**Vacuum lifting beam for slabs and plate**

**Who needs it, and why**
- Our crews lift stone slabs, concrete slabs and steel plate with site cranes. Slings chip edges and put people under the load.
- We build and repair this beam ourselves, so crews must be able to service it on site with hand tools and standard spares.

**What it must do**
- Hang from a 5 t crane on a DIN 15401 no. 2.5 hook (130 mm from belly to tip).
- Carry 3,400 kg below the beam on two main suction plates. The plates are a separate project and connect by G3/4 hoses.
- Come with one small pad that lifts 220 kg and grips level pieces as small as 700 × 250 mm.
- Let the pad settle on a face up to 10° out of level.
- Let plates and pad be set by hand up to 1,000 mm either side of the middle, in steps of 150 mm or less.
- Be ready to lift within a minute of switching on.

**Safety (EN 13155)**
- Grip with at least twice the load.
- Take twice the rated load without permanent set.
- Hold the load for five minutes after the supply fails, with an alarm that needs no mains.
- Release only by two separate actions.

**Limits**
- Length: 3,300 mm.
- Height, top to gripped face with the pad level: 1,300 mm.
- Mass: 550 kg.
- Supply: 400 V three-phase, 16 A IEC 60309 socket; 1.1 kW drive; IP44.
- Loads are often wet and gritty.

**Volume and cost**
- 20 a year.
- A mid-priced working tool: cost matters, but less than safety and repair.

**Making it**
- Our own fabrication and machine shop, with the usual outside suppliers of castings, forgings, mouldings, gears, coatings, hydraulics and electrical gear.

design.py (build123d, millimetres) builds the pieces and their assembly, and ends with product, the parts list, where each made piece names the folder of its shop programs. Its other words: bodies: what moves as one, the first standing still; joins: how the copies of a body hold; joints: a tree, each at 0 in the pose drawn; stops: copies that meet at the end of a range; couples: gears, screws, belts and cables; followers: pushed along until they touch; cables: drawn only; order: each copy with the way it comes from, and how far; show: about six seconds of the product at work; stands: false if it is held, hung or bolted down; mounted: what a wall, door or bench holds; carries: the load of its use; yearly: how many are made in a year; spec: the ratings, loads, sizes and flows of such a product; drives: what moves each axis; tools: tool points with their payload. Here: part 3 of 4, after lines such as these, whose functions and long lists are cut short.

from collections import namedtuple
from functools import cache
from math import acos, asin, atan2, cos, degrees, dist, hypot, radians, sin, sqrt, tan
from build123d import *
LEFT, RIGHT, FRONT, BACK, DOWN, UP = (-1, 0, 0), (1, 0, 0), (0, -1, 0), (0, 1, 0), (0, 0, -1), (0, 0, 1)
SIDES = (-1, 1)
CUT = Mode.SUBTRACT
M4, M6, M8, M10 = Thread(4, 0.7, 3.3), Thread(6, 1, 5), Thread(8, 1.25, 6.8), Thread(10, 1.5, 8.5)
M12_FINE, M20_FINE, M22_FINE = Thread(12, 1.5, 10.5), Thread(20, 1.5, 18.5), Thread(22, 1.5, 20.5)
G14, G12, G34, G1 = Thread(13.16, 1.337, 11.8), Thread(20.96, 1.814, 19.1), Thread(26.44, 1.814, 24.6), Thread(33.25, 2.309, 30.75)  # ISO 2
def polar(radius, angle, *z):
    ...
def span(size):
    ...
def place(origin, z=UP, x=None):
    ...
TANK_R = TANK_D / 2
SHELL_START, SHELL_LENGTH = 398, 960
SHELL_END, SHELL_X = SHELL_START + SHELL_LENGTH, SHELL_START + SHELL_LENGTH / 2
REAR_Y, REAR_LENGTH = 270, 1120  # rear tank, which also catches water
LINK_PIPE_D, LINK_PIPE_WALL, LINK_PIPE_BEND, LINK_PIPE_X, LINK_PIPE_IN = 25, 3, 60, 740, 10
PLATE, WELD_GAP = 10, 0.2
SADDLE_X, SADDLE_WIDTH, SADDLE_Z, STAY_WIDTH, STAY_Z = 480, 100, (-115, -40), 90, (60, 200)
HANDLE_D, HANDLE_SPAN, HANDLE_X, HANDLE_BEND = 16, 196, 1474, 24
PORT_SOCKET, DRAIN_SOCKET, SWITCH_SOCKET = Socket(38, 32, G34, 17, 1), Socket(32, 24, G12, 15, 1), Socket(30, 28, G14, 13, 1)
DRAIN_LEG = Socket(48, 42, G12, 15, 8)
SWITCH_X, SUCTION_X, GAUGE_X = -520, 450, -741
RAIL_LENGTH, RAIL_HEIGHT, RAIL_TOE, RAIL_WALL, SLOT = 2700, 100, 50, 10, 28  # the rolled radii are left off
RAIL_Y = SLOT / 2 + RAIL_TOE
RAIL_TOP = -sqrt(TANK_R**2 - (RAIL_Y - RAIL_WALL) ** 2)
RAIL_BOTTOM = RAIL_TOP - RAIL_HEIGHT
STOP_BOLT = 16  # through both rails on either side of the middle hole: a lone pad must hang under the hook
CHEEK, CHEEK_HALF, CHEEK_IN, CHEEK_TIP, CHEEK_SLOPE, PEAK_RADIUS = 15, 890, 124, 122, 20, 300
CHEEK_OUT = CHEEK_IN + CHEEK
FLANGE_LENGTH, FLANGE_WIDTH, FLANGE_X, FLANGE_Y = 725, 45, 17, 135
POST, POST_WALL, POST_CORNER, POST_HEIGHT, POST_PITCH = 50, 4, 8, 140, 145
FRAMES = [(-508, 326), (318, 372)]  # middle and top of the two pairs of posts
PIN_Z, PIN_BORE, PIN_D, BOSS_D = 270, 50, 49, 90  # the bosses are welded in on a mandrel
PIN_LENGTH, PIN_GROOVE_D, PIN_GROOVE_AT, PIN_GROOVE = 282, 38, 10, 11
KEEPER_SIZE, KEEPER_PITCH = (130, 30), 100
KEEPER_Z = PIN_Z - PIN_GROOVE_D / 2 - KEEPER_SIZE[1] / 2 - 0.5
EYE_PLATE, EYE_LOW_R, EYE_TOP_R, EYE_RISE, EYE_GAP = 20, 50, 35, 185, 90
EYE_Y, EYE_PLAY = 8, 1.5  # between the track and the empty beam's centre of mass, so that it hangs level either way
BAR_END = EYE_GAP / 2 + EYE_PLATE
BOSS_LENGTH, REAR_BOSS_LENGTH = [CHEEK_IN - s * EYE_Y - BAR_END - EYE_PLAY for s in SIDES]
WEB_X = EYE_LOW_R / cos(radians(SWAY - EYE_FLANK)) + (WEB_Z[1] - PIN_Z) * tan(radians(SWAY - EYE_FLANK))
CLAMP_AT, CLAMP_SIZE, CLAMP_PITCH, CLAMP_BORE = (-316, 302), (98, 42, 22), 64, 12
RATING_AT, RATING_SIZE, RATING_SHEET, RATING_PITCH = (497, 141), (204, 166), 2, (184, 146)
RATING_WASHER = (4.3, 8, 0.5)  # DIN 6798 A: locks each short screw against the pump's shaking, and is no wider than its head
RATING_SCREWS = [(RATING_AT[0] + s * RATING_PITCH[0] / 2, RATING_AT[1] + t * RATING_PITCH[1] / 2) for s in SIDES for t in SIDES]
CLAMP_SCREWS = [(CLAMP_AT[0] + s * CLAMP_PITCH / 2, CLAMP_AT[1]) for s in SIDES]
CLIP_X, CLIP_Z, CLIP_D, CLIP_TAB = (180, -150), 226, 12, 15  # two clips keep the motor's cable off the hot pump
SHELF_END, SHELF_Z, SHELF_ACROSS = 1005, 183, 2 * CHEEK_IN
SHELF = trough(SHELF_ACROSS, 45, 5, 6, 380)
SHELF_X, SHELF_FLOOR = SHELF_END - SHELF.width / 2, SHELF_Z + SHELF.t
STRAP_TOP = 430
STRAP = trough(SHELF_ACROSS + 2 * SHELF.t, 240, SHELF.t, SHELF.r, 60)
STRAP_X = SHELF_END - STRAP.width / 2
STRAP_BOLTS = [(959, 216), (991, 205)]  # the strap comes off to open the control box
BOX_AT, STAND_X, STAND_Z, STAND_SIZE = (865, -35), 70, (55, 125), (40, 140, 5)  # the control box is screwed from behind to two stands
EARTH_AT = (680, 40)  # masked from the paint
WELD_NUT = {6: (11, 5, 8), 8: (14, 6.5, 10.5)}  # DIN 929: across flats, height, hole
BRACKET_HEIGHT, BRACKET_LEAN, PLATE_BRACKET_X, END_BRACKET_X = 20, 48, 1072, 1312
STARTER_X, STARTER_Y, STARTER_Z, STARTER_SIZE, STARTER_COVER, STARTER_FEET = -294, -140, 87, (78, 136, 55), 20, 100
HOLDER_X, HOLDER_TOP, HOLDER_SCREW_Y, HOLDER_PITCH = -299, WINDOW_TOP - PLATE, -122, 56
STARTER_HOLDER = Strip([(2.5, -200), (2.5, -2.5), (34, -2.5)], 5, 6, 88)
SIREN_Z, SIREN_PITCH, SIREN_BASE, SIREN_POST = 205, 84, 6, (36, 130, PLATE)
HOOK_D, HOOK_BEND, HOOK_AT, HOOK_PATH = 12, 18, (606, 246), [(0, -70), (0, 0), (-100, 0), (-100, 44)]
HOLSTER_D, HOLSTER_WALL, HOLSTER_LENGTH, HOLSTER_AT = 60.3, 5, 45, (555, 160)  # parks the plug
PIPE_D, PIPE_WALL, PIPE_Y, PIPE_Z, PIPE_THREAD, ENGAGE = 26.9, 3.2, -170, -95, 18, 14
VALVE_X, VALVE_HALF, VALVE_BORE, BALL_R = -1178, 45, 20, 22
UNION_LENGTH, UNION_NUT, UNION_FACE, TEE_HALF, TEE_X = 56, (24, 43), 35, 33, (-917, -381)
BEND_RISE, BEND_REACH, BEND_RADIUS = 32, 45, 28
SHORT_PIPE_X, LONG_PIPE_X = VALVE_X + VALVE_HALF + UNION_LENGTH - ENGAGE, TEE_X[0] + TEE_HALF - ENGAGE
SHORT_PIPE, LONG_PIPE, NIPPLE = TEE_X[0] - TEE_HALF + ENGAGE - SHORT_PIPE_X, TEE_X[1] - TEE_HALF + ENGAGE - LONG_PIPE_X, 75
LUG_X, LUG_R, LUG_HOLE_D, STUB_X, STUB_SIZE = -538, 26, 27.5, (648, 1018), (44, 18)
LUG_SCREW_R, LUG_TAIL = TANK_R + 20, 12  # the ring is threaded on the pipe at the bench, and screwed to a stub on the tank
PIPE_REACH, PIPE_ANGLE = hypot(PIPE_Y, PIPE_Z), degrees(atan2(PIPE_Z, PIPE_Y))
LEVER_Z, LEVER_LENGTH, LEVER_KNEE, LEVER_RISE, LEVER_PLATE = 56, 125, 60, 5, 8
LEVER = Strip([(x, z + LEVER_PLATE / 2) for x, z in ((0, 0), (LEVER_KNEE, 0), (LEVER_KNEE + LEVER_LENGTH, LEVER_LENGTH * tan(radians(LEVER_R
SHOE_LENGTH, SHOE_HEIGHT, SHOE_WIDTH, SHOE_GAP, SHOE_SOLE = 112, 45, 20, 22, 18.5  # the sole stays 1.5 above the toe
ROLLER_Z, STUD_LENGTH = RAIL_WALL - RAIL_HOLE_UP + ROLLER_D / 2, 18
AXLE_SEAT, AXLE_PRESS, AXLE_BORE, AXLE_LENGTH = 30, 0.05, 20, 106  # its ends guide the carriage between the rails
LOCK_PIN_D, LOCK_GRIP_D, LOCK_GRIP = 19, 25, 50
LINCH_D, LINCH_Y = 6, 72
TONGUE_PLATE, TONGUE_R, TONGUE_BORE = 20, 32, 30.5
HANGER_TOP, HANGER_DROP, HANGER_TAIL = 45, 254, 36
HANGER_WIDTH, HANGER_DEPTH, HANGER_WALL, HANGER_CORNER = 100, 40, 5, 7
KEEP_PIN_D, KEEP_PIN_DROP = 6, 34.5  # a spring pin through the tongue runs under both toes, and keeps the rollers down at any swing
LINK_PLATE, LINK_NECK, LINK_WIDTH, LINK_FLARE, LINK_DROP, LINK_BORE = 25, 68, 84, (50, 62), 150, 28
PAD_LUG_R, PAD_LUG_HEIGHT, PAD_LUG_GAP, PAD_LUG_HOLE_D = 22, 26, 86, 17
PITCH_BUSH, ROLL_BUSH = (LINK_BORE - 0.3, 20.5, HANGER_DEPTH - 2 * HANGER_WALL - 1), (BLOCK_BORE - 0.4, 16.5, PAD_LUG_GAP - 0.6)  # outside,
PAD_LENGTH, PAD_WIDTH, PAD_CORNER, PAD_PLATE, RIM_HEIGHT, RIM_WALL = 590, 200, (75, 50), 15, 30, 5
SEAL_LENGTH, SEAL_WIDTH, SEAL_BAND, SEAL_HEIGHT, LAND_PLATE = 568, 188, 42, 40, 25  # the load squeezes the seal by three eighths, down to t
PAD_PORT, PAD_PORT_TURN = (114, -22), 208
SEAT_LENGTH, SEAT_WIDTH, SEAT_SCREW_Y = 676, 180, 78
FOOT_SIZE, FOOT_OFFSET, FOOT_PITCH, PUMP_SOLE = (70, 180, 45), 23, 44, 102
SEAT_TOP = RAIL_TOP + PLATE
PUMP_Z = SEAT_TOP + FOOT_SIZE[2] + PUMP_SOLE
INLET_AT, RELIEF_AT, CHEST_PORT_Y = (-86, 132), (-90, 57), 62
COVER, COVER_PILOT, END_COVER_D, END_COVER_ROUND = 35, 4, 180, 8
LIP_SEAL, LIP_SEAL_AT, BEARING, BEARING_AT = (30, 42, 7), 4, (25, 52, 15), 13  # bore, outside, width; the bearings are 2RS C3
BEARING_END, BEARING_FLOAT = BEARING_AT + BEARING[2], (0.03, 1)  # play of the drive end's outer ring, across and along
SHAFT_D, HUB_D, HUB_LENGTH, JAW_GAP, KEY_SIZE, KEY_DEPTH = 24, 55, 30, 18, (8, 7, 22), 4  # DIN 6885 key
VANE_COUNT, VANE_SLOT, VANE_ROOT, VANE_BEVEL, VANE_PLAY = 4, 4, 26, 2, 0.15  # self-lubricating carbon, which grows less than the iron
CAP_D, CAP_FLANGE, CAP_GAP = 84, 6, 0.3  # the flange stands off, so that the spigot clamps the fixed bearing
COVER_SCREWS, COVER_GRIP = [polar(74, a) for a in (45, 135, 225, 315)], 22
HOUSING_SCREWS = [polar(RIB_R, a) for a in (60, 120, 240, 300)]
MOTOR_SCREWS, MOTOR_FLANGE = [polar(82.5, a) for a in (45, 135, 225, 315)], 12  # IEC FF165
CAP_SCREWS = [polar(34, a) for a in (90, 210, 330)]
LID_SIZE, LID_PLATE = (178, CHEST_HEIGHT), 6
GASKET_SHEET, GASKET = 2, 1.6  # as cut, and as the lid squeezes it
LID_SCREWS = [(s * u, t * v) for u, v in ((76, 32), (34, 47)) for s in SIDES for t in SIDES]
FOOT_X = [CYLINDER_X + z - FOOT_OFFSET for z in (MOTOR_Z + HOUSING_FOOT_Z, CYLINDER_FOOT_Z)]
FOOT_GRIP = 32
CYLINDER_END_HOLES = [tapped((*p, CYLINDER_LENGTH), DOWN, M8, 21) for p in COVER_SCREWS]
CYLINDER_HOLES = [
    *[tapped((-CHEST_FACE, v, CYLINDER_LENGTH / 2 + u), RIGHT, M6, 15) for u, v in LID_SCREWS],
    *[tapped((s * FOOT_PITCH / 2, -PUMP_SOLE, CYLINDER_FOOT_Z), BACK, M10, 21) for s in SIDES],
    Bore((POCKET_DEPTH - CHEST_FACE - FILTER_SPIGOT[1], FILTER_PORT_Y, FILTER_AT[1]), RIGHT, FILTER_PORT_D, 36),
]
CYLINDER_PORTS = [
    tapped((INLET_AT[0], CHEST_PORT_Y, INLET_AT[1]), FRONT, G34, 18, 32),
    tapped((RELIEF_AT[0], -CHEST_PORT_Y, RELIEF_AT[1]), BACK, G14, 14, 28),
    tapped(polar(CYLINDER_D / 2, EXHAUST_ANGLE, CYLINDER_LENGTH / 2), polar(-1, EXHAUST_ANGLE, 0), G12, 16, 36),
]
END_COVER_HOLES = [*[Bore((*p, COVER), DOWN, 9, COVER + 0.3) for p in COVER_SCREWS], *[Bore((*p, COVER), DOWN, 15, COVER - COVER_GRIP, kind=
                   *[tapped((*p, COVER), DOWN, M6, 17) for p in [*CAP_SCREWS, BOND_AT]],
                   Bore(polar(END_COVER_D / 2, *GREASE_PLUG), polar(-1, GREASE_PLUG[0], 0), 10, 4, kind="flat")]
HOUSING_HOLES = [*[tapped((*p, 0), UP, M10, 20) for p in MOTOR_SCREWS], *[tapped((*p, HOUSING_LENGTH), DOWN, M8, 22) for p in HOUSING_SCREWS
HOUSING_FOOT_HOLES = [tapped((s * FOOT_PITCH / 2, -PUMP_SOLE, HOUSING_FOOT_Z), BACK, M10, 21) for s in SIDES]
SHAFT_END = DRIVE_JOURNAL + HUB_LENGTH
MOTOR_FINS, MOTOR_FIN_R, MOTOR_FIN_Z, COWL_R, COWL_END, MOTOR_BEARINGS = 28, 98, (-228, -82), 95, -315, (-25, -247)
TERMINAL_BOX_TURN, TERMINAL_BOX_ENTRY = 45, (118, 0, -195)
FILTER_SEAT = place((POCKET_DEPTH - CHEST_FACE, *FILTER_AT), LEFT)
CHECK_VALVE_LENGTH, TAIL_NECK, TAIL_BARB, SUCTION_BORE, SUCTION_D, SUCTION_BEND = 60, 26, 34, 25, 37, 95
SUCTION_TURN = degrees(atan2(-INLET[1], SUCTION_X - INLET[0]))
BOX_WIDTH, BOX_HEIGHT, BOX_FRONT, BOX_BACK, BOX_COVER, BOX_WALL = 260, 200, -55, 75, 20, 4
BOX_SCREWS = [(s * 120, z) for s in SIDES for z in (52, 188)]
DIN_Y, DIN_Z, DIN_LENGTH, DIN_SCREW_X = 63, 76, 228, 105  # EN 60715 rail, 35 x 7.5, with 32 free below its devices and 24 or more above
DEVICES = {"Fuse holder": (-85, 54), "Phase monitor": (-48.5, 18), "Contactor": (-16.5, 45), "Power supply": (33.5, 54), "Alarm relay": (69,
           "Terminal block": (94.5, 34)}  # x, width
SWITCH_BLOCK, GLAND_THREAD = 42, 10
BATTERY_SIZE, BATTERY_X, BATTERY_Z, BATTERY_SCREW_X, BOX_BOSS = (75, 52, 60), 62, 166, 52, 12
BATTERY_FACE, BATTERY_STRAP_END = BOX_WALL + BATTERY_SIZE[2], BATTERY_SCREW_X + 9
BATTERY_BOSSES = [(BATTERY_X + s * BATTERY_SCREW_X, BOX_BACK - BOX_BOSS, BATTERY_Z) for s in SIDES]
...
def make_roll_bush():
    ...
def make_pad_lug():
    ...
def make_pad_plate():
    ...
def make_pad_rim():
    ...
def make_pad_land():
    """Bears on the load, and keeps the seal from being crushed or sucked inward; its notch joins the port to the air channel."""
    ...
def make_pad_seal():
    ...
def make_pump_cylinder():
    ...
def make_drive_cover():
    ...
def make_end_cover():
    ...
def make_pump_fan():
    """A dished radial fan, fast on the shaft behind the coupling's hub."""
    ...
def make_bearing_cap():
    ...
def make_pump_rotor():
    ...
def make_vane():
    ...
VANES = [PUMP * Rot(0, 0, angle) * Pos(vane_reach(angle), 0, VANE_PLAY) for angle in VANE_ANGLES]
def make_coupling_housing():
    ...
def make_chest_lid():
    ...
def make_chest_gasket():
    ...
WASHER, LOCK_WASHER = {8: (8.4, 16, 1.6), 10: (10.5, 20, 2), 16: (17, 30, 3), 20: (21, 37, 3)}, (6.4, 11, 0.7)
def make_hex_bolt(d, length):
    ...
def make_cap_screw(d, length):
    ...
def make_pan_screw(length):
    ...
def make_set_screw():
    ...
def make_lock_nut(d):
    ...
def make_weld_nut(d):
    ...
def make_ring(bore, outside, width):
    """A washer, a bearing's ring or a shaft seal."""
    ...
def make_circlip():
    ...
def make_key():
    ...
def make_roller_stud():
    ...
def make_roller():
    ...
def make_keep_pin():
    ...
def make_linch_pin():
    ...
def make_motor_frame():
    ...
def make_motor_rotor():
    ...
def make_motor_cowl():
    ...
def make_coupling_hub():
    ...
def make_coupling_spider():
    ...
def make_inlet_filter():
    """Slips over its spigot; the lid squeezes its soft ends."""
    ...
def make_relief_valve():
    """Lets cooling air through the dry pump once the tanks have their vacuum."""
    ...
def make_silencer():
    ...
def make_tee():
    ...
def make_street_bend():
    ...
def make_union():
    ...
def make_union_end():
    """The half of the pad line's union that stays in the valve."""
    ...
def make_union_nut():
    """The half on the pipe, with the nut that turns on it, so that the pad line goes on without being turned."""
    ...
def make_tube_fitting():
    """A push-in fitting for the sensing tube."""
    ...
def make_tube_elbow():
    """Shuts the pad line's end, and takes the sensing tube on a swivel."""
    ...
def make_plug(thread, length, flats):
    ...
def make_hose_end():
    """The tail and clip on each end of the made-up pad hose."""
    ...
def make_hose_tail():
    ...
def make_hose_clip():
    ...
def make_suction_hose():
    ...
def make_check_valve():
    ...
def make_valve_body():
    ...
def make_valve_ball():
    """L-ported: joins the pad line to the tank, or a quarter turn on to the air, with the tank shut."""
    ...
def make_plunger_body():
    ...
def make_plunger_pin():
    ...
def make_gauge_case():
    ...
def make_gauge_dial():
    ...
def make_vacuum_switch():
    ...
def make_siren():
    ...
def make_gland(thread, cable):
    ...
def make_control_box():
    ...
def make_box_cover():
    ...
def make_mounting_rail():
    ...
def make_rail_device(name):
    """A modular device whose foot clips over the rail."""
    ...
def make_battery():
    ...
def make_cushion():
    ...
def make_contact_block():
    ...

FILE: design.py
def make_isolator():
    with BuildPart() as piece:
        rod(M22_FINE.d, -20, 0)
        tablet(48, 48, 5, 0, 6)
        rod(34, 6, 14)
        tablet(42, 10, 4, 14, 28)
    return piece.part


@cache
def make_lamp():
    with BuildPart() as piece:
        turn([(0, -38), (M22_FINE.d / 2, -38), (M22_FINE.d / 2, 0), (17, 0), (17, 34, 12), (0, 34)])
    return piece.part


@cache
def make_panel_nut(thread):
    with BuildPart() as piece:
        hexagon(thread.d + 5, -6, 0)
        Hole(thread.d / 2)
    return piece.part


def make_starter_case():
    width, height, depth = STARTER_SIZE
    with BuildPart() as piece:
        tablet(width, height, 5, 0, depth)
        tablet(width - 8, height - 8, 2, 4, depth, CUT)
        with GridLocations(0, 2 * STARTER_SCREW_Y, 1, 2):
            rod(10, depth - 12, depth)
            rod(M4.d, depth - 10, depth, CUT)
        with GridLocations(0, STARTER_FEET, 1, 2):
            rod(4.5, 0, 4, CUT)
        with Locations(*[place((x, -height / 2, STARTER_GLAND_OUT), BACK) for x in STARTER_GLANDS]):
            rod(M20_FINE.d, 0, 4, CUT)
    return piece.part


def make_motor_breaker():
    with BuildPart() as piece:
        block(span(54), span(80), (4, STARTER_SIZE[2] + 8))
        with GridLocations(28, 0, 2, 1):
            tablet(20, 16, 2, STARTER_SIZE[2] + 8, STARTER_SIZE[2] + STARTER_COVER - 1)  # start and stop buttons
    return piece.part


def make_starter_cover():
    width, height, _ = STARTER_SIZE
    with BuildPart() as piece:
        tablet(width, height, 5, 0, STARTER_COVER)
        fillet(piece.faces().sort_by(Axis.Z)[-1].edges(), 2)
        tablet(width - 8, height - 32, 2, 0, STARTER_COVER - 9, CUT)
        tablet(62, 32, 3, STARTER_COVER - 6, STARTER_COVER, CUT)
        with GridLocations(28, 0, 2, 1):
            tablet(20.6, 16.6, 2, 0, STARTER_COVER, CUT)
        with GridLocations(0, 2 * STARTER_SCREW_Y, 1, 2):
            Hole(2.25)
            rod(9, 12, STARTER_COVER, CUT)
    return piece.part


def make_mains_plug():
    with BuildPart() as piece:
        turn([(21, -37), (24.5, -37), (24.5, 0), (29, 0), (29, 55, 6), (19, 78), (16, 92), (0, 92), (0, -2), (21, -2)])
        with PolarLocations(13, 4):
            rod(5, -33, -2)  # IEC 60309, 3 poles and earth
    return piece.part


@cache
def make_cable_clip():
    with BuildPart() as piece:
        block(span(12), (-CLIP_TAB, 6), (0, 2))
        Hole(2.25)
        with Locations(place((0, -CLIP_TAB, CLIP_D / 2), RIGHT)):
            rod(CLIP_D - 0.2, *span(12))
            rod(MOTOR_CABLE_D, *span(12), CUT)
    return piece.part


@cache
def make_earth_lug():
    with BuildPart() as piece:
        rod(12, 0, 1)
        block((0, 14), span(7), (0, 1))
        block((12, 22), span(7), (0, 7))
        Hole(3.2)
    return piece.part


# ================================================================ assembly
def upright(x, y, z):
    """On the beam, with the piece's x along it, its y up and its z toward the viewer."""
    return BEAM * place((x, y, z), FRONT, RIGHT)


def across(x, y, z):
    """On the beam, with the piece's z along it and its y up."""
    return BEAM * place((x, y, z), RIGHT, BACK)


def flank(x, radius):
    """On the line from the tanks' axis through the pad line, with the piece's x outward."""
    return across(x, 0, 0) * Rot(0, 0, PIPE_ANGLE) * Pos(radius, 0, 0)


HALF_TURNS = [Rot(0, 0, 180), Rot(0, 0, 0)]
STAND = Rot(90, 0, 0)
CLAMP_Y = -CHEEK_OUT - CLAMP_SIZE[2]
CLAMP_FACE = CLAMP_Y - CLAMP_SIZE[2]
PAD_LUG_FACE = PAD_LUG_GAP / 2 + PLATE
SEAT_SCREWS = [(x, s * SEAT_SCREW_Y) for x in FOOT_X for s in SIDES]
SUPPLY_D, SWITCH_CABLE_D, MOTOR_CABLE_D, PAD_LEAD_D, EARTH_D, WIRE_D = 14, CLAMP_BORE, 9, 7, 5, 2

if __name__ == "__main__":
    assembly = Compound(children=[
        *[upright(0, y, PIN_Z) * make_lifting_link() for y in (EYE_Y - EYE_GAP / 2, EYE_Y + BAR_END)],  # Lifting link
        upright(0, EYE_Y, PIN_Z + EYE_RISE) * make_hook_bar(),  # Hook bar-1
        BEAM * Pos(-SHELL_X, 0, 0) * make_left_shell(),  # Left shell-1
        BEAM * Pos(SHELL_X, 0, 0) * make_right_shell(),  # Right shell-1
        BEAM * Pos(0, REAR_Y, 0) * make_rear_shell(),  # Rear shell-1
        *[BEAM * place((s * SHELL_END, 0, 0), (s, 0, 0)) * make_end_head() for s in SIDES],  # End head
        *[BEAM * place((s * SHELL_START, 0, 0), (-s, 0, 0)) * make_bay_head() for s in SIDES],  # Bay head
        *[BEAM * place((s * REAR_LENGTH / 2, REAR_Y, 0), (s, 0, 0)) * make_rear_head() for s in SIDES],  # Rear head
        *[BEAM * place((s * LINK_PIPE_X, REAR_Y, 0), FRONT, (s, 0, 0)) * make_link_pipe() for s in SIDES],  # Link pipe
        *[across(s * SADDLE_X - PLATE / 2, REAR_Y / 2, 0) * make_saddle() for s in SIDES],  # Saddle
        *[across(s * SADDLE_X - PLATE / 2, REAR_Y, 0) * make_tank_stay() for s in SIDES],  # Tank stay
        *[BEAM * half * Pos(HANDLE_X, 0, 0) * make_handle() for half in HALF_TURNS],  # Handle
        BEAM * Pos(SUCTION_X, 0, TANK_R) * make_port_socket(),  # Port socket-1
        BEAM * Pos(SWITCH_X, 0, TANK_R) * make_sensor_boss(),  # Sensor boss-1
        *[at * make_drain_socket() for at in DRAINS],  # Drain socket
        *[at * make_drain_leg() for at in LEGS],  # Drain leg
        BEAM * Pos(GAUGE_X, 0, TANK_R) * make_gauge_post(),  # Gauge post-1
        GAUGE * make_gauge_ring(),  # Gauge ring-1
        flank(LUG_X - PLATE, TANK_R) * make_lug_stub(),  # Lug stub-1
        flank(LUG_X, PIPE_REACH) * make_pipe_lug(),  # Pipe lug-1
        flank(LUG_X + PLATE, LUG_SCREW_R) * make_ring(*WASHER[8]),  # Lug washer-1
        flank(LUG_X + PLATE + WASHER[8][2], LUG_SCREW_R) * make_cap_screw(8, 25),  # Lug screw-1
        *[flank(x, TANK_R) * make_clip_stub() for x in STUB_X],  # Clip stub
        SHOULDER * Pos(PLATE_BRACKET_X, 0, 0) * make_plate_bracket(),  # Plate bracket-1
        SHOULDER * Pos(END_BRACKET_X, 0, 0) * make_end_bracket(),  # End bracket-1
        *[BEAM * half * Pos(0, -RAIL_Y, RAIL_BOTTOM) * make_rail() for half in HALF_TURNS[::-1]],  # Rail
        *[at * make_ring(*WASHER[16]) for at in END_STOPS],  # Stop washer
        *[at * Pos(0, 0, WASHER[16][2]) * make_hex_bolt(16, 40) for at in END_STOPS],  # Stop bolt
        *[at * Pos(0, 0, -RAIL_WALL) * Rot(180, 0, 0) * make_lock_nut(16) for at in END_STOPS],  # Stop nut
        *[at * make_ring(*WASHER[STOP_BOLT]) for at in MIDDLE_STOPS],  # Middle washer
        *[at * Pos(0, 0, WASHER[STOP_BOLT][2]) * make_hex_bolt(STOP_BOLT, 160) for at in MIDDLE_STOPS[:2]],  # Middle bolt
        *[at * Pos(0, 0, WASHER[STOP_BOLT][2]) * make_lock_nut(STOP_BOLT) for at in MIDDLE_STOPS[2:]],  # Middle nut
        BEAM * Pos(0, 0, RAIL_TOP) * make_pump_seat(),  # Pump seat-1
        upright(0, -CHEEK_IN, 0) * make_front_cheek(),  # Front cheek-1
        upright(0, CHEEK_OUT, 0) * make_rear_cheek(),  # Rear cheek-1
        *[BEAM * half * Pos(FLANGE_X, -FLANGE_Y, HOLDER_TOP) * make_window_flange() for half in HALF_TURNS[::-1]],  # Window flange
        *[across(x, 0, 0) * make_bridge_web() for x in (-WEB_X - PLATE, WEB_X)],  # Bridge web
        upright(0, BOSS_LENGTH - CHEEK_IN, PIN_Z) * make_pin_boss(),  # Pin boss-1
        upright(0, CHEEK_IN, PIN_Z) * make_rear_boss(),  # Rear boss-1
        upright(0, CHEEK_OUT + PIN_GROOVE_AT + (PIN_GROOVE + PLATE) / 2, PIN_Z) * make_lifting_pin(),  # Lifting pin-1
        upright(0, CHEEK_OUT + PLATE, KEEPER_Z) * make_keeper(),  # Keeper-1
        *[BEAM * place((s * KEEPER_PITCH / 2, CHEEK_OUT + PLATE, KEEPER_Z), BACK) * make_hex_bolt(10, 25) for s in SIDES],  # Keeper bolt
        *[BEAM * Pos(x + s * POST_PITCH / 2, POST / 2 - CHEEK_IN, z) * make_post() for x, z in FRAMES for s in SIDES],  # Post
        *[BEAM * Pos(x, POST / 2 - CHEEK_IN, z) * make_post_bar() for x, z in FRAMES],  # Post bar
        BEAM * place((SHELF_X, 0, SHELF_Z), UP, BACK) * make_shelf(),  # Shelf-1
        BEAM * place((STRAP_X, 0, STRAP_TOP), DOWN, BACK) * make_guard_strap(),  # Guard strap-1
        *[BEAM * place((x, s * (SHELF_ACROSS / 2 + STRAP.t), z), (0, s, 0)) * make_hex_bolt(8, 16) for s in SIDES for x, z in STRAP_BOLTS],  # Strap bolt
        *[BEAM * place((x, s * (SHELF_ACROSS / 2 - SHELF.t), z), (0, -s, 0)) * make_weld_nut(8) for s in SIDES for x, z in STRAP_BOLTS],  # Strap nut
        BEAM * place((*EARTH_AT, SHELF_Z), DOWN) * make_weld_nut(6),  # Earth nut-1
        across(SHELF_END, 0, TANK_R) * make_shelf_post(),  # Shelf post-1
        *[BOX * place((s * STAND_X, BOX_BACK + STAND_SIZE[2], 0), FRONT, RIGHT) * make_box_stand() for s in SIDES],  # Box stand
        BEAM * place((HOOK_AT[0], HOOK_D / 2 - CHEEK_IN, HOOK_AT[1]), UP, BACK) * make_cable_hook(),  # Cable hook-1
        HOLSTER * make_holster(),  # Holster-1
        *[upright(CLAMP_AT[0], CLAMP_Y, CLAMP_AT[1]) * Rot(0, angle, 0) * make_clamp_half() for angle in (0, 180)],  # Clamp half

        *[upright(x, CLAMP_FACE, z) * make_ring(*WASHER[8]) for x, z in CLAMP_SCREWS],  # Clamp washer
        *[upright(x, CLAMP_FACE - WASHER[8][2], z) * make_cap_screw(8, 60) for x, z in CLAMP_SCREWS],  # Clamp screw
        upright(RATING_AT[0], -CHEEK_OUT, RATING_AT[1]) * make_rating_plate(),  # Rating plate-1
        *[upright(x, -CHEEK_OUT - RATING_SHEET, z) * make_ring(*RATING_WASHER) for x, z in RATING_SCREWS],  # Plate lock washer
        *[upright(x, -CHEEK_OUT - RATING_SHEET - RATING_WASHER[2], z) * make_pan_screw(8) for x, z in RATING_SCREWS],  # Plate screw

        PUMP * make_pump_cylinder(),  # Pump cylinder-1
        PUMP_ENDS[0] * make_drive_cover(),  # Drive cover-1
        PUMP_ENDS[1] * make_end_cover(),  # End cover-1
        PUMP_ENDS[1] * Pos(0, 0, COVER + CAP_GAP) * make_bearing_cap(),  # Bearing cap-1
        PUMP * make_pump_rotor(),  # Pump rotor-1
        *[at * make_vane() for at in VANES],  # Vane
        *[end * Pos(0, 0, LIP_SEAL_AT) * make_ring(*LIP_SEAL) for end in PUMP_ENDS],  # Shaft seal
        *[end * Pos(0, 0, BEARING_AT) * make_ring(BEARING[0], 33.6, BEARING[2]) for end in PUMP_ENDS],  # Bearing inner ring
        *[end * Pos(0, 0, BEARING_AT) * make_ring(33.7, *BEARING[1:]) for end in PUMP_ENDS],  # Bearing outer ring
        *[end * Pos(0, 0, BEARING_END) * make_circlip() for end in PUMP_ENDS],  # Circlip
        PUMP_ENDS[0] * make_pump_fan(),  # Pump fan-1
        *[PUMP_ENDS[1] * Pos(*p, COVER_GRIP) * make_cap_screw(8, 40) for p in COVER_SCREWS],  # Cover screw
        *[PUMP_ENDS[1] * Pos(*p, COVER + CAP_GAP + CAP_FLANGE) * make_cap_screw(6, 16) for p in CAP_SCREWS],  # Cap screw
        PUMP * FILTER_SEAT * make_inlet_filter(),  # Inlet filter-1
        CHEST * make_chest_gasket(),  # Chest gasket-1
        CHEST * Pos(0, 0, GASKET) * make_chest_lid(),  # Chest lid-1
        *[CHEST * Pos(*p, GASKET + LID_PLATE) * make_cap_screw(6, 20) for p in LID_SCREWS],  # Lid screw
        PUMP * place((RELIEF_AT[0], -CHEST_PORT_Y, RELIEF_AT[1]), FRONT) * make_relief_valve(),  # Relief valve-1
        EXHAUST * make_silencer(),  # Silencer-1
        MOTOR * make_coupling_housing(),  # Coupling housing-1
        *[PUMP * Pos(*p, 0) * make_cap_screw(8, 50) for p in HOUSING_SCREWS],  # Housing screw
        *[MOTOR * place((*p, -MOTOR_FLANGE), DOWN) * make_ring(*WASHER[10]) for p in MOTOR_SCREWS],  # Flange washer
        *[MOTOR * place((*p, -MOTOR_FLANGE - WASHER[10][2]), DOWN) * make_hex_bolt(10, 30) for p in MOTOR_SCREWS],  # Flange bolt
        MOTOR * make_motor_frame(),  # Motor stator-1
        MOTOR * make_motor_rotor(),  # Motor rotor-1
        MOTOR * make_motor_cowl(),  # Motor cowl-1
        *[MOTOR * Pos(0, 0, z) * make_ring(BEARING[0] + 0.05, *BEARING[1:]) for z in MOTOR_BEARINGS],  # Motor bearing
        *[at * make_coupling_hub() for at in HUBS],  # Coupling hub
        PUMP * Pos(0, 0, -SHAFT_END - JAW_GAP) * make_coupling_spider(),  # Coupling spider-1
        *[at * place((SHAFT_D / 2 - KEY_DEPTH, 0, 0), RIGHT, UP) * make_key() for at in HUBS],  # Key
        *[at * place((SHAFT_D / 2 - KEY_DEPTH + KEY_SIZE[1] + 10, 0, 0), RIGHT) * make_set_screw() for at in HUBS],  # Set screw
        *[BEAM * Pos(x, 0, SEAT_TOP) * make_pump_foot() for x in FOOT_X],  # Pump foot
        *[BEAM * place((x + FOOT_OFFSET, s * FOOT_PITCH / 2, PUMP_Z - PUMP_SOLE - FOOT_GRIP), DOWN) * make_cap_screw(10, 50) for x in FOOT_X for s in SIDES],  # Foot screw
        *[BEAM * place((*p, RAIL_TOP), DOWN) * make_ring(*WASHER[8]) for p in SEAT_SCREWS],  # Seat washer
        *[BEAM * place((*p, RAIL_TOP - WASHER[8][2]), DOWN) * make_cap_screw(8, 70) for p in SEAT_SCREWS],  # Seat screw
        *[BEAM * Pos(*p, PUMP_Z - PUMP_SOLE) * make_lock_nut(8) for p in SEAT_SCREWS],  # Seat nut

        CHECK_VALVE * make_check_valve(),  # Check valve-1
        *[at * make_street_bend() for at in (*[tee * Pos(0, 0, TEE_HALF) for tee in TEES], SUCTION_BEND_AT)],  # Street bend
        *[at * make_hose_tail() for at in TAILS],  # Hose tail
        TAILS[0] * Pos(0, 0, TAIL_NECK) * Rot(0, 0, SUCTION_TURN) * make_suction_hose(),  # Suction hose-1
        *[at * Pos(0, 0, TAIL_NECK + 12) * make_hose_clip() for at in TAILS],  # Hose clip
        *[at * Pos(0, 0, size.height) * make_plug(G12, 12, 24) for size, ats in ((DRAIN_SOCKET, DRAINS), (DRAIN_LEG, LEGS)) for at in ats],  # Drain bung
        VALVE * place((0, VALVE_HALF - ENGAGE, 0), BACK) * make_tank_nipple(),  # Tank nipple-1
        VALVE * make_valve_body(),  # Valve body-1
        VALVE * make_valve_ball(),  # Valve ball-1
        VALVE * Pos(0, 0, LEVER_Z) * make_valve_lever(),  # Valve lever-1
        VALVE * Pos(0, 0, LEVER_Z + LEVER.t) * make_ring(*WASHER[8]),  # Lever washer-1
        VALVE * Pos(0, 0, LEVER_Z + LEVER.t + WASHER[8][2]) * make_lock_nut(8),  # Lever nut-1
        PLUNGER * make_plunger_body(),  # Plunger body-1
        PLUNGER * make_plunger_pin(),  # Plunger pin-1
        VALVE * place((VALVE_HALF, 0, 0), RIGHT) * make_union_end(),  # Union-1
        VALVE * place((VALVE_HALF, 0, 0), RIGHT) * make_union_nut(),  # Union nut-1
        across(SHORT_PIPE_X, PIPE_Y, PIPE_Z) * make_short_pipe(),  # Short pipe-1
        across(LONG_PIPE_X, PIPE_Y, PIPE_Z) * make_long_pipe(),  # Long pipe-1
        *[at * make_tee() for at in TEES],  # Tee
        OUTLETS[1] * make_plug(G34, ENGAGE, 30),  # Line bung-1
        TUBE_ELBOW * make_tube_elbow(),  # Tube elbow-1
        TUBE_FITTING * make_tube_fitting(),  # Tube fitting-1
        *[at * make_hose_end() for at in (OUTLETS[0], PAD_HOSE_END)],  # Hose end
        GAUGE * make_gauge_case(),  # Gauge case-1
        GAUGE * make_gauge_dial(),  # Gauge dial-1

        *[CARRIAGE * half * STAND * Pos(0, 0, SHOE_GAP / 2) * make_shoe() for half in HALF_TURNS[::-1]],  # Shoe
        *[at * make_roller_stud() for at in ROLLERS],  # Roller stud
        *[at * make_roller() for at in ROLLERS],  # Roller
        CARRIAGE * STAND * Pos(0, 0, -AXLE_LENGTH / 2) * make_axle(),  # Axle-1
        CARRIAGE * place((0, -RAIL_Y, 0), BACK, UP) * make_lock_pin(),  # Lock pin-1
        CARRIAGE * Pos(0, LINCH_Y, LOCK_PIN_D / 2) * make_linch_pin(),  # Linch pin-1
        HANGER * STAND * Pos(0, 0, -TONGUE_PLATE / 2) * make_tongue(),  # Tongue-1
        HANGER * place((0, HANGER_DEPTH / 2, -KEEP_PIN_DROP), FRONT) * make_keep_pin(),  # Keep pin-1
        HANGER * Pos(0, 0, -HANGER_TOP - PLATE) * make_hanger_cap(),  # Hanger cap-1
        KNEE * make_hanger_tube(),  # Hanger tube-1
        KNEE * STAND * Pos(0, 0, -PITCH_BUSH[2] / 2) * make_pitch_bush(),  # Pitch bush-1
        *[KNEE * place((0, s * HANGER_DEPTH / 2, 0), (0, s, 0)) * make_ring(*WASHER[20]) for s in SIDES],  # Pitch washer
        KNEE * place((0, -HANGER_DEPTH / 2 - WASHER[20][2], 0), FRONT) * make_hex_bolt(20, 75),  # Pitch bolt-1
        KNEE * place((0, HANGER_DEPTH / 2 + WASHER[20][2], 0), BACK) * make_lock_nut(20),  # Pitch nut-1
        LINK * STAND * Pos(0, 0, -LINK_PLATE / 2) * make_link_plate(),  # Link plate-1
        LINK * Pos(0, 0, -LINK_DROP) * make_link_block(),  # Link block-1
        ANKLE * place((-ROLL_BUSH[2] / 2, 0, 0), RIGHT) * make_roll_bush(),  # Roll bush-1
        *[ANKLE * place((x, 0, 0), RIGHT, BACK) * make_pad_lug() for x in (-PAD_LUG_FACE, PAD_LUG_GAP / 2)],  # Pad lug
        ANKLE * place((-PAD_LUG_FACE, 0, 0), LEFT) * make_hex_bolt(16, 130),  # Roll bolt-1
        ANKLE * place((PAD_LUG_FACE, 0, 0), RIGHT) * make_lock_nut(16),  # Roll nut-1
        PAD * Pos(0, 0, -PAD_PLATE) * make_pad_plate(),  # Pad plate-1
        *[PAD * half * place((0, 0, -RIM_HEIGHT / 2), BACK, RIGHT) * make_pad_rim() for half in HALF_TURNS[::-1]],  # Pad rim
        PAD * Pos(0, 0, -PAD_PLATE - LAND_PLATE) * make_pad_land(),  # Pad land-1
        PAD * Pos(0, 0, -PAD_PLATE - SEAL_HEIGHT) * make_pad_seal(),  # Pad seal-1
        PAD * Pos(*PAD_PORT, 0) * make_port_socket(),  # Pad socket-1
        PAD_BEND * make_street_bend(),  # Pad bend-1
        PAD_BEND * BEND_MOUTH * make_union(),  # Hose union-1

        BOX * make_control_box(),  # Control box-1
        BOX * make_box_cover(),  # Box cover-1
        *[BOX * place((x, BOX_FRONT - 12, z), FRONT) * make_pan_screw(20) for x, z in BOX_SCREWS],  # Box cover screw
        *[BOX * place(p, BACK) * Pos(0, 0, STAND_SIZE[2]) * make_cap_screw(6, 12) for p in BOX_INSERTS],  # Box screw
        BOX * Pos(0, DIN_Y, DIN_Z) * make_mounting_rail(),  # Mounting rail-1
        *[BOX * place((s * DIN_SCREW_X, DIN_Y - 1, DIN_Z), FRONT) * make_pan_screw(8) for s in SIDES],  # Rail screw
        BOX * Pos(DEVICES["Fuse holder"][0], DIN_Y, DIN_Z) * make_rail_device("Fuse holder"),  # Fuse holder-1
        BOX * Pos(DEVICES["Phase monitor"][0], DIN_Y, DIN_Z) * make_rail_device("Phase monitor"),  # Phase monitor-1
        BOX * Pos(DEVICES["Contactor"][0], DIN_Y, DIN_Z) * make_rail_device("Contactor"),  # Contactor-1
        BOX * Pos(DEVICES["Power supply"][0], DIN_Y, DIN_Z) * make_rail_device("Power supply"),  # Power supply-1
        BOX * Pos(DEVICES["Alarm relay"][0], DIN_Y, DIN_Z) * make_rail_device("Alarm relay"),  # Alarm relay-1
        BOX * Pos(DEVICES["Terminal block"][0], DIN_Y, DIN_Z) * make_rail_device("Terminal block"),  # Terminal block-1
        BATTERY * Pos(0, 0, BOX_WALL) * make_battery(),  # Battery-1
        BATTERY * Pos(0, 0, BATTERY_FACE) * make_cushion(),  # Cushion-1
        BATTERY * make_battery_strap(),  # Battery strap-1
        *[BATTERY * Pos(s * BATTERY_SCREW_X, 0, BOX_BOSS + BATTERY_STRAP.t) * make_pan_screw(10) for s in SIDES],  # Strap screw
        ROOF[0] * make_isolator(),  # Main switch-1
        ROOF[0] * make_contact_block(),  # Contact block-1
        ROOF[1] * make_lamp(),  # Green lamp-1
        ROOF[2] * make_lamp(),  # Red lamp-1
        *[at * Pos(0, 0, -BOX_WALL) * make_panel_nut(M22_FINE) for at in ROOF],  # Panel nut
        *[at * Pos(0, 0, -BOX_WALL) * make_panel_nut(M20_FINE) for at in BOX_GLANDS.values()],  # Back nut
        EARTH_GLAND * Pos(0, 0, -BOX_WALL) * make_panel_nut(M12_FINE),  # Small back nut-1
        BOX_GLANDS["supply"] * make_gland(M20_FINE, SUPPLY_D),  # Supply gland-1
        BOX_GLANDS["switch"] * make_gland(M20_FINE, SWITCH_CABLE_D),  # Signal gland-1
        *[at * make_gland(M20_FINE, MOTOR_CABLE_D) for at in (BOX_GLANDS["motor"], BOX_GLANDS["siren"], *STARTER_ENTRIES, MOTOR_GLAND)],  # Gland
        EARTH_GLAND * make_gland(M12_FINE, EARTH_D),  # Earth gland-1
        *[at * make_earth_lug() for at in EARTH_LUGS],  # Earth lug
        *[at * Pos(0, 0, 1) * make_ring(*LOCK_WASHER) for at in EARTH_LUGS[1:]],  # Earth washer
        *[at * Pos(0, 0, 1 + LOCK_WASHER[2]) * make_cap_screw(6, 16) for at in EARTH_LUGS[1:]],  # Earth screw
        BEAM * place((HOLDER_X, STARTER_Y, HOLDER_TOP), UP, BACK) * make_starter_holder(),  # Starter holder-1
        *[BEAM * place((HOLDER_X + s * HOLDER_PITCH / 2, HOLDER_SCREW_Y, HOLDER_TOP - STARTER_HOLDER.t), DOWN) * make_cap_screw(6, 12) for s in SIDES],  # Holder screw
        STARTER * make_starter_case(),  # Starter case-1
        STARTER * make_motor_breaker(),  # Breaker-1
        STARTER * Pos(0, 0, STARTER_SIZE[2]) * make_starter_cover(),  # Starter cover-1
        *[STARTER * Pos(0, s * STARTER_FEET / 2, 4) * make_pan_screw(8) for s in SIDES],  # Starter screw
        *[STARTER * Pos(0, s * STARTER_SCREW_Y, STARTER_SIZE[2] + 12) * make_pan_screw(20) for s in SIDES],  # Starter cover screw
        *[BEAM * place((x, -CHEEK_IN, CLIP_Z + CLIP_TAB), BACK, LEFT) * make_cable_clip() for x in CLIP_X],  # Cable clip
        LEAD_CLIP * make_cable_clip(),  # Cable clip-3
        *[BEAM * place((x, 2 - CHEEK_IN, CLIP_Z + CLIP_TAB), BACK) * make_pan_screw(8) for x in CLIP_X],  # Clip screw
        LEAD_CLIP * Pos(0, 0, 2) * make_pan_screw(8),  # Clip screw-3
        VACUUM_SWITCH * make_vacuum_switch(),  # Vacuum switch-1
        PAD_SWITCH * make_vacuum_switch(),  # Pad switch-1
        SIREN * make_siren(),  # Siren-1
        *[SIREN * Pos(0, y, SIREN_BASE) * make_cap_screw(6, 16) for y in span(SIREN_PITCH)],  # Siren screw
        HOLSTER * Pos(0, 0, HOLSTER_LENGTH) * make_mains_plug(),  # Mains plug-1
    ])


# ================================================================ product
def point(frame, *p):
    return [round(v, 3) for v in (frame * Pos(*p)).position]


def way(frame, v):
    return [round(c, 5) for c in (frame * Pos(v)).position - frame.position]


def copies(name, last, first=1):
    return [f"{name}-{k}" for k in range(first, last + 1)]


def put(names, come=None, travel=60, **more):
    step = {"put": [names] if isinstance(names, str) else names, **more}
    return {**step, "from": come, "travel": travel} if come else step


def group(name, *steps):
    return {"group": name, "steps": steps}


def made(material, finish, *names):
    return {name: {"folder": name.lower().replace(" ", "_"), "material": material, "finish": finish} for name in names}


def bought(name, material, finish, grams=None, *threads, **more):
    return {"bought": name, "material": material, "finish": finish, **({"grams": grams} if grams else {}), **({"threads": threads} if threads else {}), **more}


def female(thread, mouth, along, length):
    return {"male": False, "d": thread.d, "pitch": thread.pitch, "from": mouth, "to": [m + length * a for m, a in zip(mouth, along)]}


def male(thread, length, root=(0, 0, 0), along=DOWN):
    return {**female(thread, root, along, length), "male": True}


def threads_of(*holes):
    return [female(hole.thread, hole.at, hole.along, hole.thread_depth) for hole in holes if hole.thread]


def mouths(reach, *ways):
    return [female(G34, [reach * c for c in w], [-c for c in w], ENGAGE + 3) for w in ways]


YELLOW, ORANGE, OXIDE, GREY, DARK, PALE = "#eec12a paint", "#f0a11e paint", "#9c625e paint", "#8c969c paint", "#55544e paint", "#d9d8c6 plastic"
ZINC, IRON, BRASS, S235, S355, ALUMINIUM = "zinc steel", "cast iron", "brass CW617N", "mild steel S235", "structural steel S355", "aluminium 6061-T6"
PUMP_NAME = "dry rotary vane vacuum pump 37 m3/h with carbon vanes, fan, coupling and three-phase motor 400 V 1.1 kW 2.7 A 1420 rpm IP55"
ROLLER_NAME = "sealed needle track roller 32 x 13 with M12x1.5 stud, 9 kN static"
VALVE_NAME = "three-way L-port ball valve G3/4 for vacuum, PTFE seats, ISO 5211 F05 pad"
PLUNGER_NAME = "spring-loaded index plunger M12x1.5, hardened pin 6"
GAUGE_NAME = "vacuum gauge 100 mm, -1 to 0 bar, G1/4 back entry"
BOX_NAME = "enclosure 260 x 200 x 150 IP65 with inspection flap and brass inserts"
SWITCH_NAME = "lockable four-pole main switch 400 V 16 A IP65, 22 mm mount"
STARTER_NAME = "enclosed motor protection switch 400 V 2.5-4 A IP55 with auxiliary contact"
BEND = ("malleable street bend G3/4", IRON)
BEND_THREADS = (male(G34, ENGAGE), female(G34, (BEND_REACH, 0, BEND_RISE), LEFT, ENGAGE + 3))
UNION = ("malleable union G3/4 male/female", IRON)

PIECES = {
    **made(S235, YELLOW, "Left shell", "Right shell", "Rear shell", "End head", "Bay head", "Rear head", "Saddle", "Tank stay", "Handle", "Port socket",
           "Sensor boss", "Drain socket", "Drain leg", "Gauge post", "Gauge ring", "Pipe lug", "Lug stub", "Clip stub", "Plate bracket", "End bracket", "Pump seat",
           "Post", "Post bar", "Shelf", "Shelf post", "Box stand", "Holster", "Tank nipple", "Short pipe", "Long pipe", "Rating plate", "Starter holder"),
    **made(S355, YELLOW, "Rail", "Front cheek", "Rear cheek", "Window flange", "Bridge web", "Pin boss", "Rear boss", "Lifting link", "Hook bar", "Link pipe",
           "Cable hook"),
    **made(S355, ORANGE, "Tongue", "Hanger cap", "Hanger tube"),
    **made(S355, OXIDE, "Link plate", "Link block"),
    **made(S235, ORANGE, "Guard strap", "Pad plate", "Pad rim", "Pad land", "Pad lug"),
    **made(S235, ZINC, "Keeper", "Battery strap"),
    **made(S235, "blackened steel", "Lock pin"),
    **made("alloy steel 42CrMo4", ZINC, "Lifting pin", "Axle"),
    **made("phosphor bronze", "bronze", "Pitch bush", "Roll bush"),
    **made(S355, ZINC, "Shoe", "Valve lever"),
    **made(ALUMINIUM, GREY, "Pump foot"),
    **made(ALUMINIUM, "aluminium", "Clamp half"),
    **made("foam", "#80847f rubber", "Pad seal"),
    "Pad socket": {"folder": "port_socket", "material": S235, "finish": ORANGE},
    **{name: {"bought": standard} for name, standard in {
        "Keeper bolt": "ISO4017 M10x25", "Strap bolt": "ISO4017 M8x16", "Clamp washer": "ISO7089 M8", "Clamp screw": "ISO4762 M8x60", "Plate screw": "ISO7045 M4x8",
        "Lid screw": "ISO4762 M6x20", "Foot screw": "ISO4762 M10x50", "Lug washer": "ISO7089 M8", "Lug screw": "ISO4762 M8x25",
        "Seat screw": "ISO4762 M8x70", "Seat nut": "ISO7040 M8", "Lever washer": "ISO7089 M8", "Lever nut": "ISO7040 M8", "Pitch washer": "ISO7089 M20",
        "Pitch bolt": "ISO4017 M20x75", "Pitch nut": "ISO7040 M20", "Roll bolt": "ISO4017 M16x130", "Roll nut": "ISO7040 M16", "Box cover screw": "ISO7045 M4x20",
        "Box screw": "ISO4762 M6x12", "Rail screw": "ISO7045 M4x8", "Strap screw": "ISO7045 M4x10", "Earth screw": "ISO4762 M6x16", "Holder screw": "ISO4762 M6x12",
        "Starter screw": "ISO7045 M4x8", "Starter cover screw": "ISO7045 M4x20", "Siren screw": "ISO4762 M6x16", "Stop bolt": "ISO4017 M16x40", "Stop nut": "ISO7040 M16",
        "Stop washer": "ISO7089 M16", "Seat washer": "ISO7089 M8", "Clip screw": "ISO7045 M4x8",
        "Middle bolt": "ISO4017 M16x160", "Middle washer": "ISO7089 M16", "Middle nut": "ISO7040 M16"}.items()},
    "Keep pin": bought("slotted spring pin ISO 8752 6x40", "spring steel", "blackened steel"),
    "Linch pin": bought("linch pin DIN 11023 6x32", S235, ZINC),
    **{name: bought(f"weld nut DIN 929 M{t.d}", S235, YELLOW, None, female(t, (0, 0, 0), UP, WELD_NUT[t.d][1])) for name, t in (("Strap nut", M8), ("Earth nut", M6))},
    "Earth washer": bought("serrated lock washer DIN 6798 A 6.4", "spring steel", ZINC),
    "Plate lock washer": bought("serrated lock washer DIN 6798 A 4.3", "spring steel", ZINC),
    "Roller stud": bought(ROLLER_NAME, "bearing steel 100Cr6", "steel", None, male(M12_FINE, STUD_LENGTH)),
    "Roller": bought(ROLLER_NAME, "bearing steel 100Cr6", "steel"),
    "Pump cylinder": bought(PUMP_NAME, IRON, DARK, None, *threads_of(*CYLINDER_END_HOLES, *CYLINDER_HOLES, *CYLINDER_PORTS)),
    "End cover": bought(PUMP_NAME, IRON, GREY, None, *threads_of(*END_COVER_HOLES)),
    "Coupling housing": bought(PUMP_NAME, "aluminium A356", GREY, None, *threads_of(*HOUSING_HOLES, *HOUSING_FOOT_HOLES)),
    **{name: bought(PUMP_NAME, IRON, GREY) for name in ("Drive cover", "Bearing cap")},
    **{name: bought(PUMP_NAME, "steel C45", "steel") for name in ("Pump rotor", "Key")},
    **{name: bought(PUMP_NAME, "bearing steel 100Cr6", "steel") for name in ("Bearing inner ring", "Bearing outer ring")},
    **{name: bought(PUMP_NAME, "bolt steel 23MnB4", "blackened steel") for name in ("Cover screw", "Cap screw", "Housing screw", "Set screw")},
    **{name: bought(PUMP_NAME, "bolt steel 23MnB4", ZINC) for name in ("Flange bolt", "Flange washer")},
    "Vane": bought(PUMP_NAME, "carbon graphite", "#2b2b2b plastic", 28),
    "Pump fan": bought(PUMP_NAME, "aluminium A380", "aluminium"),
    "Circlip": bought(PUMP_NAME, "spring steel", "blackened steel"),
    "Shaft seal": bought(PUMP_NAME, "rubber FKM", "black rubber"),
    "Chest lid": bought(PUMP_NAME, ALUMINIUM, "aluminium"),
    "Chest gasket": bought(PUMP_NAME, "rubber NBR", "black rubber"),
    "Inlet filter": bought("paper air filter cartridge 60 x 54 with moulded soft ends", "TPE", "#d8c89a plastic", 40),
    "Silencer": bought("exhaust silencer G1/2", BRASS, "brass", 90, male(G12, 12)),
    "Motor stator": bought(PUMP_NAME, "aluminium A380", GREY, 11500, female(M20_FINE, polar(TERMINAL_BOX_ENTRY[0], TERMINAL_BOX_TURN, TERMINAL_BOX_ENTRY[2]), UP, 8)),
    "Motor rotor": bought(PUMP_NAME, "steel C45", "steel", 5200),
    "Motor cowl": bought(PUMP_NAME, "steel DC01", "#5d707e paint", 600),
    "Motor bearing": bought(PUMP_NAME, "bearing steel 100Cr6", "steel", 130),
    "Coupling hub": bought(PUMP_NAME, IRON, "steel", None, female(M6, (HUB_D / 2, 0, 0), LEFT, 12)),
    "Coupling spider": bought(PUMP_NAME, "TPU", "orange plastic"),
    "Check valve": bought("non-return valve G3/4 male/female for vacuum, NBR disc", BRASS, "brass", None, male(G34, ENGAGE), *mouths(CHECK_VALVE_LENGTH, UP)),
    "Valve body": bought(VALVE_NAME, BRASS, "brass", None, *mouths(VALVE_HALF, RIGHT, FRONT, BACK)),
    "Valve ball": bought(VALVE_NAME, "stainless steel 304", "stainless steel", None, male(M8, 13, (0, 0, LEVER_Z + LEVER.t), UP)),
    "Plunger body": bought(PLUNGER_NAME, "stainless steel 303", "stainless steel", None, male(M12_FINE, LEVER.t)),
    "Plunger pin": bought(PLUNGER_NAME, "stainless steel 420", "stainless steel"),
    "Street bend": bought(*BEND, YELLOW, None, *BEND_THREADS),
    "Pad bend": bought(*BEND, OXIDE, None, *BEND_THREADS),
    "Union": bought(*UNION, YELLOW, None, male(G34, ENGAGE), male(G1, UNION_FACE - 14, (0, 0, UNION_FACE))),
    "Union nut": bought(*UNION, YELLOW, None, female(G1, (0, 0, UNION_NUT[0]), UP, UNION_FACE - UNION_NUT[0]), *mouths(UNION_LENGTH, UP)),
    "Tube elbow": bought("swivel push-in elbow G3/4 for 8 mm vacuum tube", BRASS, "brass", None, male(G34, ENGAGE)),
    "Tube fitting": bought("push-in fitting G1/4 for 8 mm vacuum tube", BRASS, "nickel", None, male(G14, 10)),
    "Hose union": bought("galvanised union G3/4 male/female", IRON, ZINC, None, male(G34, ENGAGE), *mouths(UNION_LENGTH, UP)),
    "Tee": bought("malleable tee G3/4", IRON, YELLOW, None, *mouths(TEE_HALF, LEFT, RIGHT, UP)),
    "Line bung": bought("hexagon blanking bung G3/4", IRON, YELLOW, None, male(G34, ENGAGE)),
    "Drain bung": bought("hexagon drain bung G1/2", BRASS, "brass", None, male(G12, 12)),
    "Relief valve": bought("vacuum relief valve G1/4, set to 75 kPa", BRASS, "nickel", None, male(G14, 11)),
    "Hose end": bought("hose end G3/4 x 25 with clip", S235, ZINC, None, male(G34, ENGAGE)),
    "Hose tail": bought("hose tail G3/4 x 25", S235, ZINC, None, male(G34, ENGAGE)),
    "Hose clip": bought("worm-drive hose clip 32-50", "stainless steel 304", "stainless steel"),
    "Suction hose": bought("wire-reinforced vacuum hose 25 x 37", "rubber NBR", "#8a8c8a rubber"),
    "Gauge case": bought(GAUGE_NAME, "stainless steel 304", "stainless steel", 450, male(G14, 10)),
    "Gauge dial": bought(GAUGE_NAME, "aluminium 5052-H32", "white paint"),
    "Control box": bought(BOX_NAME, "PC V0", PALE, None, *[female(M4, (x, BOX_FRONT, z), BACK, 10) for x, z in BOX_SCREWS],
                          *[female(M4, (s * DIN_SCREW_X, DIN_Y, DIN_Z), BACK, 10) for s in SIDES],
                          *[female(M4, p, BACK, 10) for p in BATTERY_BOSSES], *[female(M6, p, FRONT, 10) for p in BOX_INSERTS]),
    "Box cover": bought(BOX_NAME, "PC V0", PALE),
    "Mounting rail": bought("mounting rail EN 60715 35 x 7.5", "galvanised steel DX51D", ZINC),
    "Fuse holder": bought("three-pole fuse holder 400 V with 6 A aM fuses, rail clip", "PA6 V0", "light grey plastic", 190),
    "Phase monitor": bought("three-phase monitoring relay 400 V for phase loss, unbalance and sequence, contact 5 A, rail clip", "PC V0", "light grey plastic", 70),
    "Contactor": bought("contactor 400 V 9 A, coil 24 V DC 3 W, rail clip", "PA6 V0", "dark grey plastic", 300),
    "Power supply": bought("power supply 400 V to 24 V DC 30 W with NiMH charger and fused battery output, rail clip", "PC V0", "blue plastic", 400),
    "Alarm relay": bought("relay 24 V DC, two changeover contacts 5 A, rail clip", "PA6 V0", "orange plastic", 90),
    "Terminal block": bought("terminal block 2.5 mm2, 24 V, 0 V and earth, rail clip", "PA6 V0", "grey plastic", 80),

    "Battery": bought("NiMH battery pack 24 V 2 Ah with fuse and thermal cut-out", "ABS", "black plastic", 650),
    "Cushion": bought("self-adhesive foam strip 60 x 25 x 3", "foam", "black rubber"),
    "Main switch": bought(SWITCH_NAME, "PA6 V0", "red plastic", 40, male(M22_FINE, 14)),
    "Contact block": bought(SWITCH_NAME, "PA6 V0", "black plastic", 80),
    "Green lamp": bought("signal lamp LED green 24 V 1 W IP65, 22 mm mount", "PC", "green plastic", 40, male(M22_FINE, 14)),
    "Red lamp": bought("signal lamp LED red 24 V 1 W IP65, 22 mm mount", "PC", "red plastic", 40, male(M22_FINE, 14)),
    **{name: bought(f"ring nut M{t.d}x1.5", "PA6", "black plastic", None, female(t, (0, 0, 0), DOWN, 6))
       for name, t in (("Panel nut", M22_FINE), ("Back nut", M20_FINE), ("Small back nut", M12_FINE))},
    **{name: bought(f"cable gland M20x1.5 for {d} mm", "PA6", "light grey plastic", None, male(M20_FINE, GLAND_THREAD))
       for name, d in (("Supply gland", SUPPLY_D), ("Signal gland", SWITCH_CABLE_D), ("Gland", MOTOR_CABLE_D))},
    "Earth gland": bought("cable gland M12x1.5 for 5 mm", "PA6", "light grey plastic", None, male(M12_FINE, GLAND_THREAD)),
    "Cable clip": bought("P-clip for 9 mm cable", "PA6", "black plastic"),
    "Earth lug": bought("ring terminal M6, 6 mm2", "copper", "tin"),
    "Starter case": bought(STARTER_NAME, "PC V0", PALE, None, *[female(M20_FINE, (x, -STARTER_SIZE[1] / 2, STARTER_GLAND_OUT), BACK, 4) for x in STARTER_GLANDS],
                           *[female(M4, (0, s * STARTER_SCREW_Y, STARTER_SIZE[2]), DOWN, 10) for s in SIDES]),
    "Breaker": bought(STARTER_NAME, "PA6 V0", "grey plastic", 280),
    "Starter cover": bought(STARTER_NAME, "PC V0", PALE),
    "Vacuum switch": bought("vacuum switch G1/4 24 V 2 A IP65 with eight-way terminal box, set to 65 kPa", "PA6", "black plastic", 280, male(G14, 10)),
    "Pad switch": bought("two-point vacuum switch G1/4 24 V 2 A IP65 with eight-way terminal box, set to 60 and 10 kPa", "PA6", "black plastic", 280, male(G14, 10)),
    "Siren": bought("electronic siren 24 V 3 W 105 dB IP65, screwed on from its front", "ABS", "#8c969c plastic", 450),
    "Mains plug": bought("mains plug IEC 60309 400 V 16 A IP44, 3 poles and earth, with phase inverter", "PA6", "#9a2230 plastic", 160),
}
for pipe, length in (("Short pipe", SHORT_PIPE), ("Long pipe", LONG_PIPE)):
    PIECES[pipe]["threads"] = [male(G34, PIPE_THREAD, along=UP), male(G34, PIPE_THREAD, (0, 0, length))]

SHELLS, CHEEKS = ["Left shell-1", "Right shell-1"], ["Front cheek-1", "Rear cheek-1"]
WELDS = [  # MAG; airtight all round on the tanks and the pad
    *[(f"{name}-{k}", shell) for name in ("End head", "Bay head", "Drain socket", "Link pipe", "Saddle") for k, shell in enumerate(SHELLS, 1)],
    *[(f"{name}-{k}", "Rear shell-1") for name in ("Rear head", "Drain leg", "Saddle", "Tank stay") for k in (1, 2)],
    *[(f"{a}-{k}", f"{b}-{k}") for a, b in (("Link pipe", "Rear head"), ("Handle", "End head")) for k in (1, 2)],
    *[(a, shell) for a in (*copies("Rail", 2), *CHEEKS) for shell in SHELLS],
    *[(a, SHELLS[0]) for a in ("Sensor boss-1", "Gauge post-1", "Lug stub-1", "Tank nipple-1")],
    *[(a, SHELLS[1]) for a in ("Port socket-1", *copies("Clip stub", 2), "Plate bracket-1", "End bracket-1", "Shelf post-1")],
    *zip(copies("Window flange", 2), CHEEKS), *zip(("Pin boss-1", "Rear boss-1"), CHEEKS),
    *[(a, "Hook bar-1") for a in copies("Lifting link", 2)],
    *[(a, cheek) for a in (*copies("Bridge web", 2), "Shelf-1") for cheek in CHEEKS],
    *[(a, CHEEKS[0]) for a in (*copies("Post", 4), "Cable hook-1", "Holster-1")],
    *[(a, CHEEKS[1]) for a in copies("Tank stay", 2)],
    *[(f"Post-{k}", f"Post bar-{(k + 1) // 2}") for k in range(1, 5)],
    *[(a, "Shelf-1") for a in (*copies("Strap nut", 4), "Earth nut-1", *copies("Box stand", 2))],
    *[(a, "Pump seat-1") for a in copies("Rail", 2)],
    *[(a, "Pad plate-1") for a in (*copies("Pad rim", 2), *copies("Pad lug", 2), "Pad land-1", "Pad socket-1")],
    ("Gauge ring-1", "Gauge post-1"), ("Shelf post-1", "Shelf-1"), ("Pad rim-1", "Pad rim-2"),
    ("Tongue-1", "Hanger cap-1"), ("Hanger cap-1", "Hanger tube-1"), ("Link plate-1", "Link block-1"),
]
# Screws without a lock nut or lock washer are set with thread-locking compound; pipe threads take anaerobic sealant.
JOINS = [
    *[[a, b, "weld"] for a, b in WELDS],
    *[[shoe, "Axle-1", "press"] for shoe in copies("Shoe", 2)],
    ["Keep pin-1", "Tongue-1", "press"],
    ["Inlet filter-1", "Pump cylinder-1", "press"],
    *[[clip, "Suction hose-1", "clamp"] for clip in copies("Hose clip", 2)],
    *[[f"{name}-1", "Mounting rail-1", "snap"] for name in DEVICES],
    ["Pad seal-1", "Pad plate-1", "glue"],
    ["Cushion-1", "Battery-1", "glue"],
    ["Gauge dial-1", "Gauge case-1", "crimp"],  # under the bezel, as sold
    ["Mains plug-1", "Holster-1", "rests"],
]

PAD_UP, PAD_DOWN, HOSE_WAY = way(PAD, UP), way(PAD, DOWN), way(PAD_HOSE_END, UP)
OFF_SHOULDER, OFF_FLANK, TO_PUMP = way(SHOULDER, DOWN), (0, *polar(1, PIPE_ANGLE)), way(TAILS[1], UP)
ROTATING = ["Pump rotor-1", "Motor rotor-1", "Pump fan-1", "Coupling spider-1",
            *[c for name in ("Coupling hub", "Key", "Set screw", "Bearing inner ring", "Circlip") for c in copies(name, 2)]]
PUMP_SET = [*ROTATING, *copies("Vane", VANE_COUNT), "Pump cylinder-1", "Drive cover-1", "End cover-1", "Bearing cap-1", "Coupling housing-1", "Motor stator-1", "Motor cowl-1",
            *[c for name in ("Shaft seal", "Bearing outer ring", "Motor bearing") for c in copies(name, 2)], *copies("Cap screw", 3),
            *[c for name in ("Cover screw", "Housing screw", "Flange washer", "Flange bolt") for c in copies(name, 4)]]
ORDER = [
    put("Rail-1"), put("Pump seat-1", UP), put("Rail-2", DOWN, 120),
    group("left tank", put(SHELLS[0]), put("End head-1", LEFT), put("Bay head-1", RIGHT), put("Handle-1", LEFT), put("Drain socket-1", DOWN),
          put(["Sensor boss-1", "Gauge post-1"], UP), put(["Gauge ring-1", "Tank nipple-1"], FRONT, 100), put("Lug stub-1", OFF_FLANK)),
    put("@left tank", UP, 200),
    group("right tank", put(SHELLS[1]), put("End head-2", RIGHT), put("Bay head-2", LEFT), put("Handle-2", RIGHT), put("Drain socket-2", DOWN),
          put("Port socket-1", UP), put(copies("Clip stub", 2), OFF_FLANK), put(["Plate bracket-1", "End bracket-1"], OFF_SHOULDER)),
    put("@right tank", UP, 200),
    group("front bridge", put(CHEEKS[0]), put("Window flange-1", DOWN, 200), put(["Pin boss-1", *copies("Post", 4), "Holster-1"], BACK),
          put([*copies("Post bar", 2), "Cable hook-1"], UP, 120), put(copies("Bridge web", 2), BACK)),
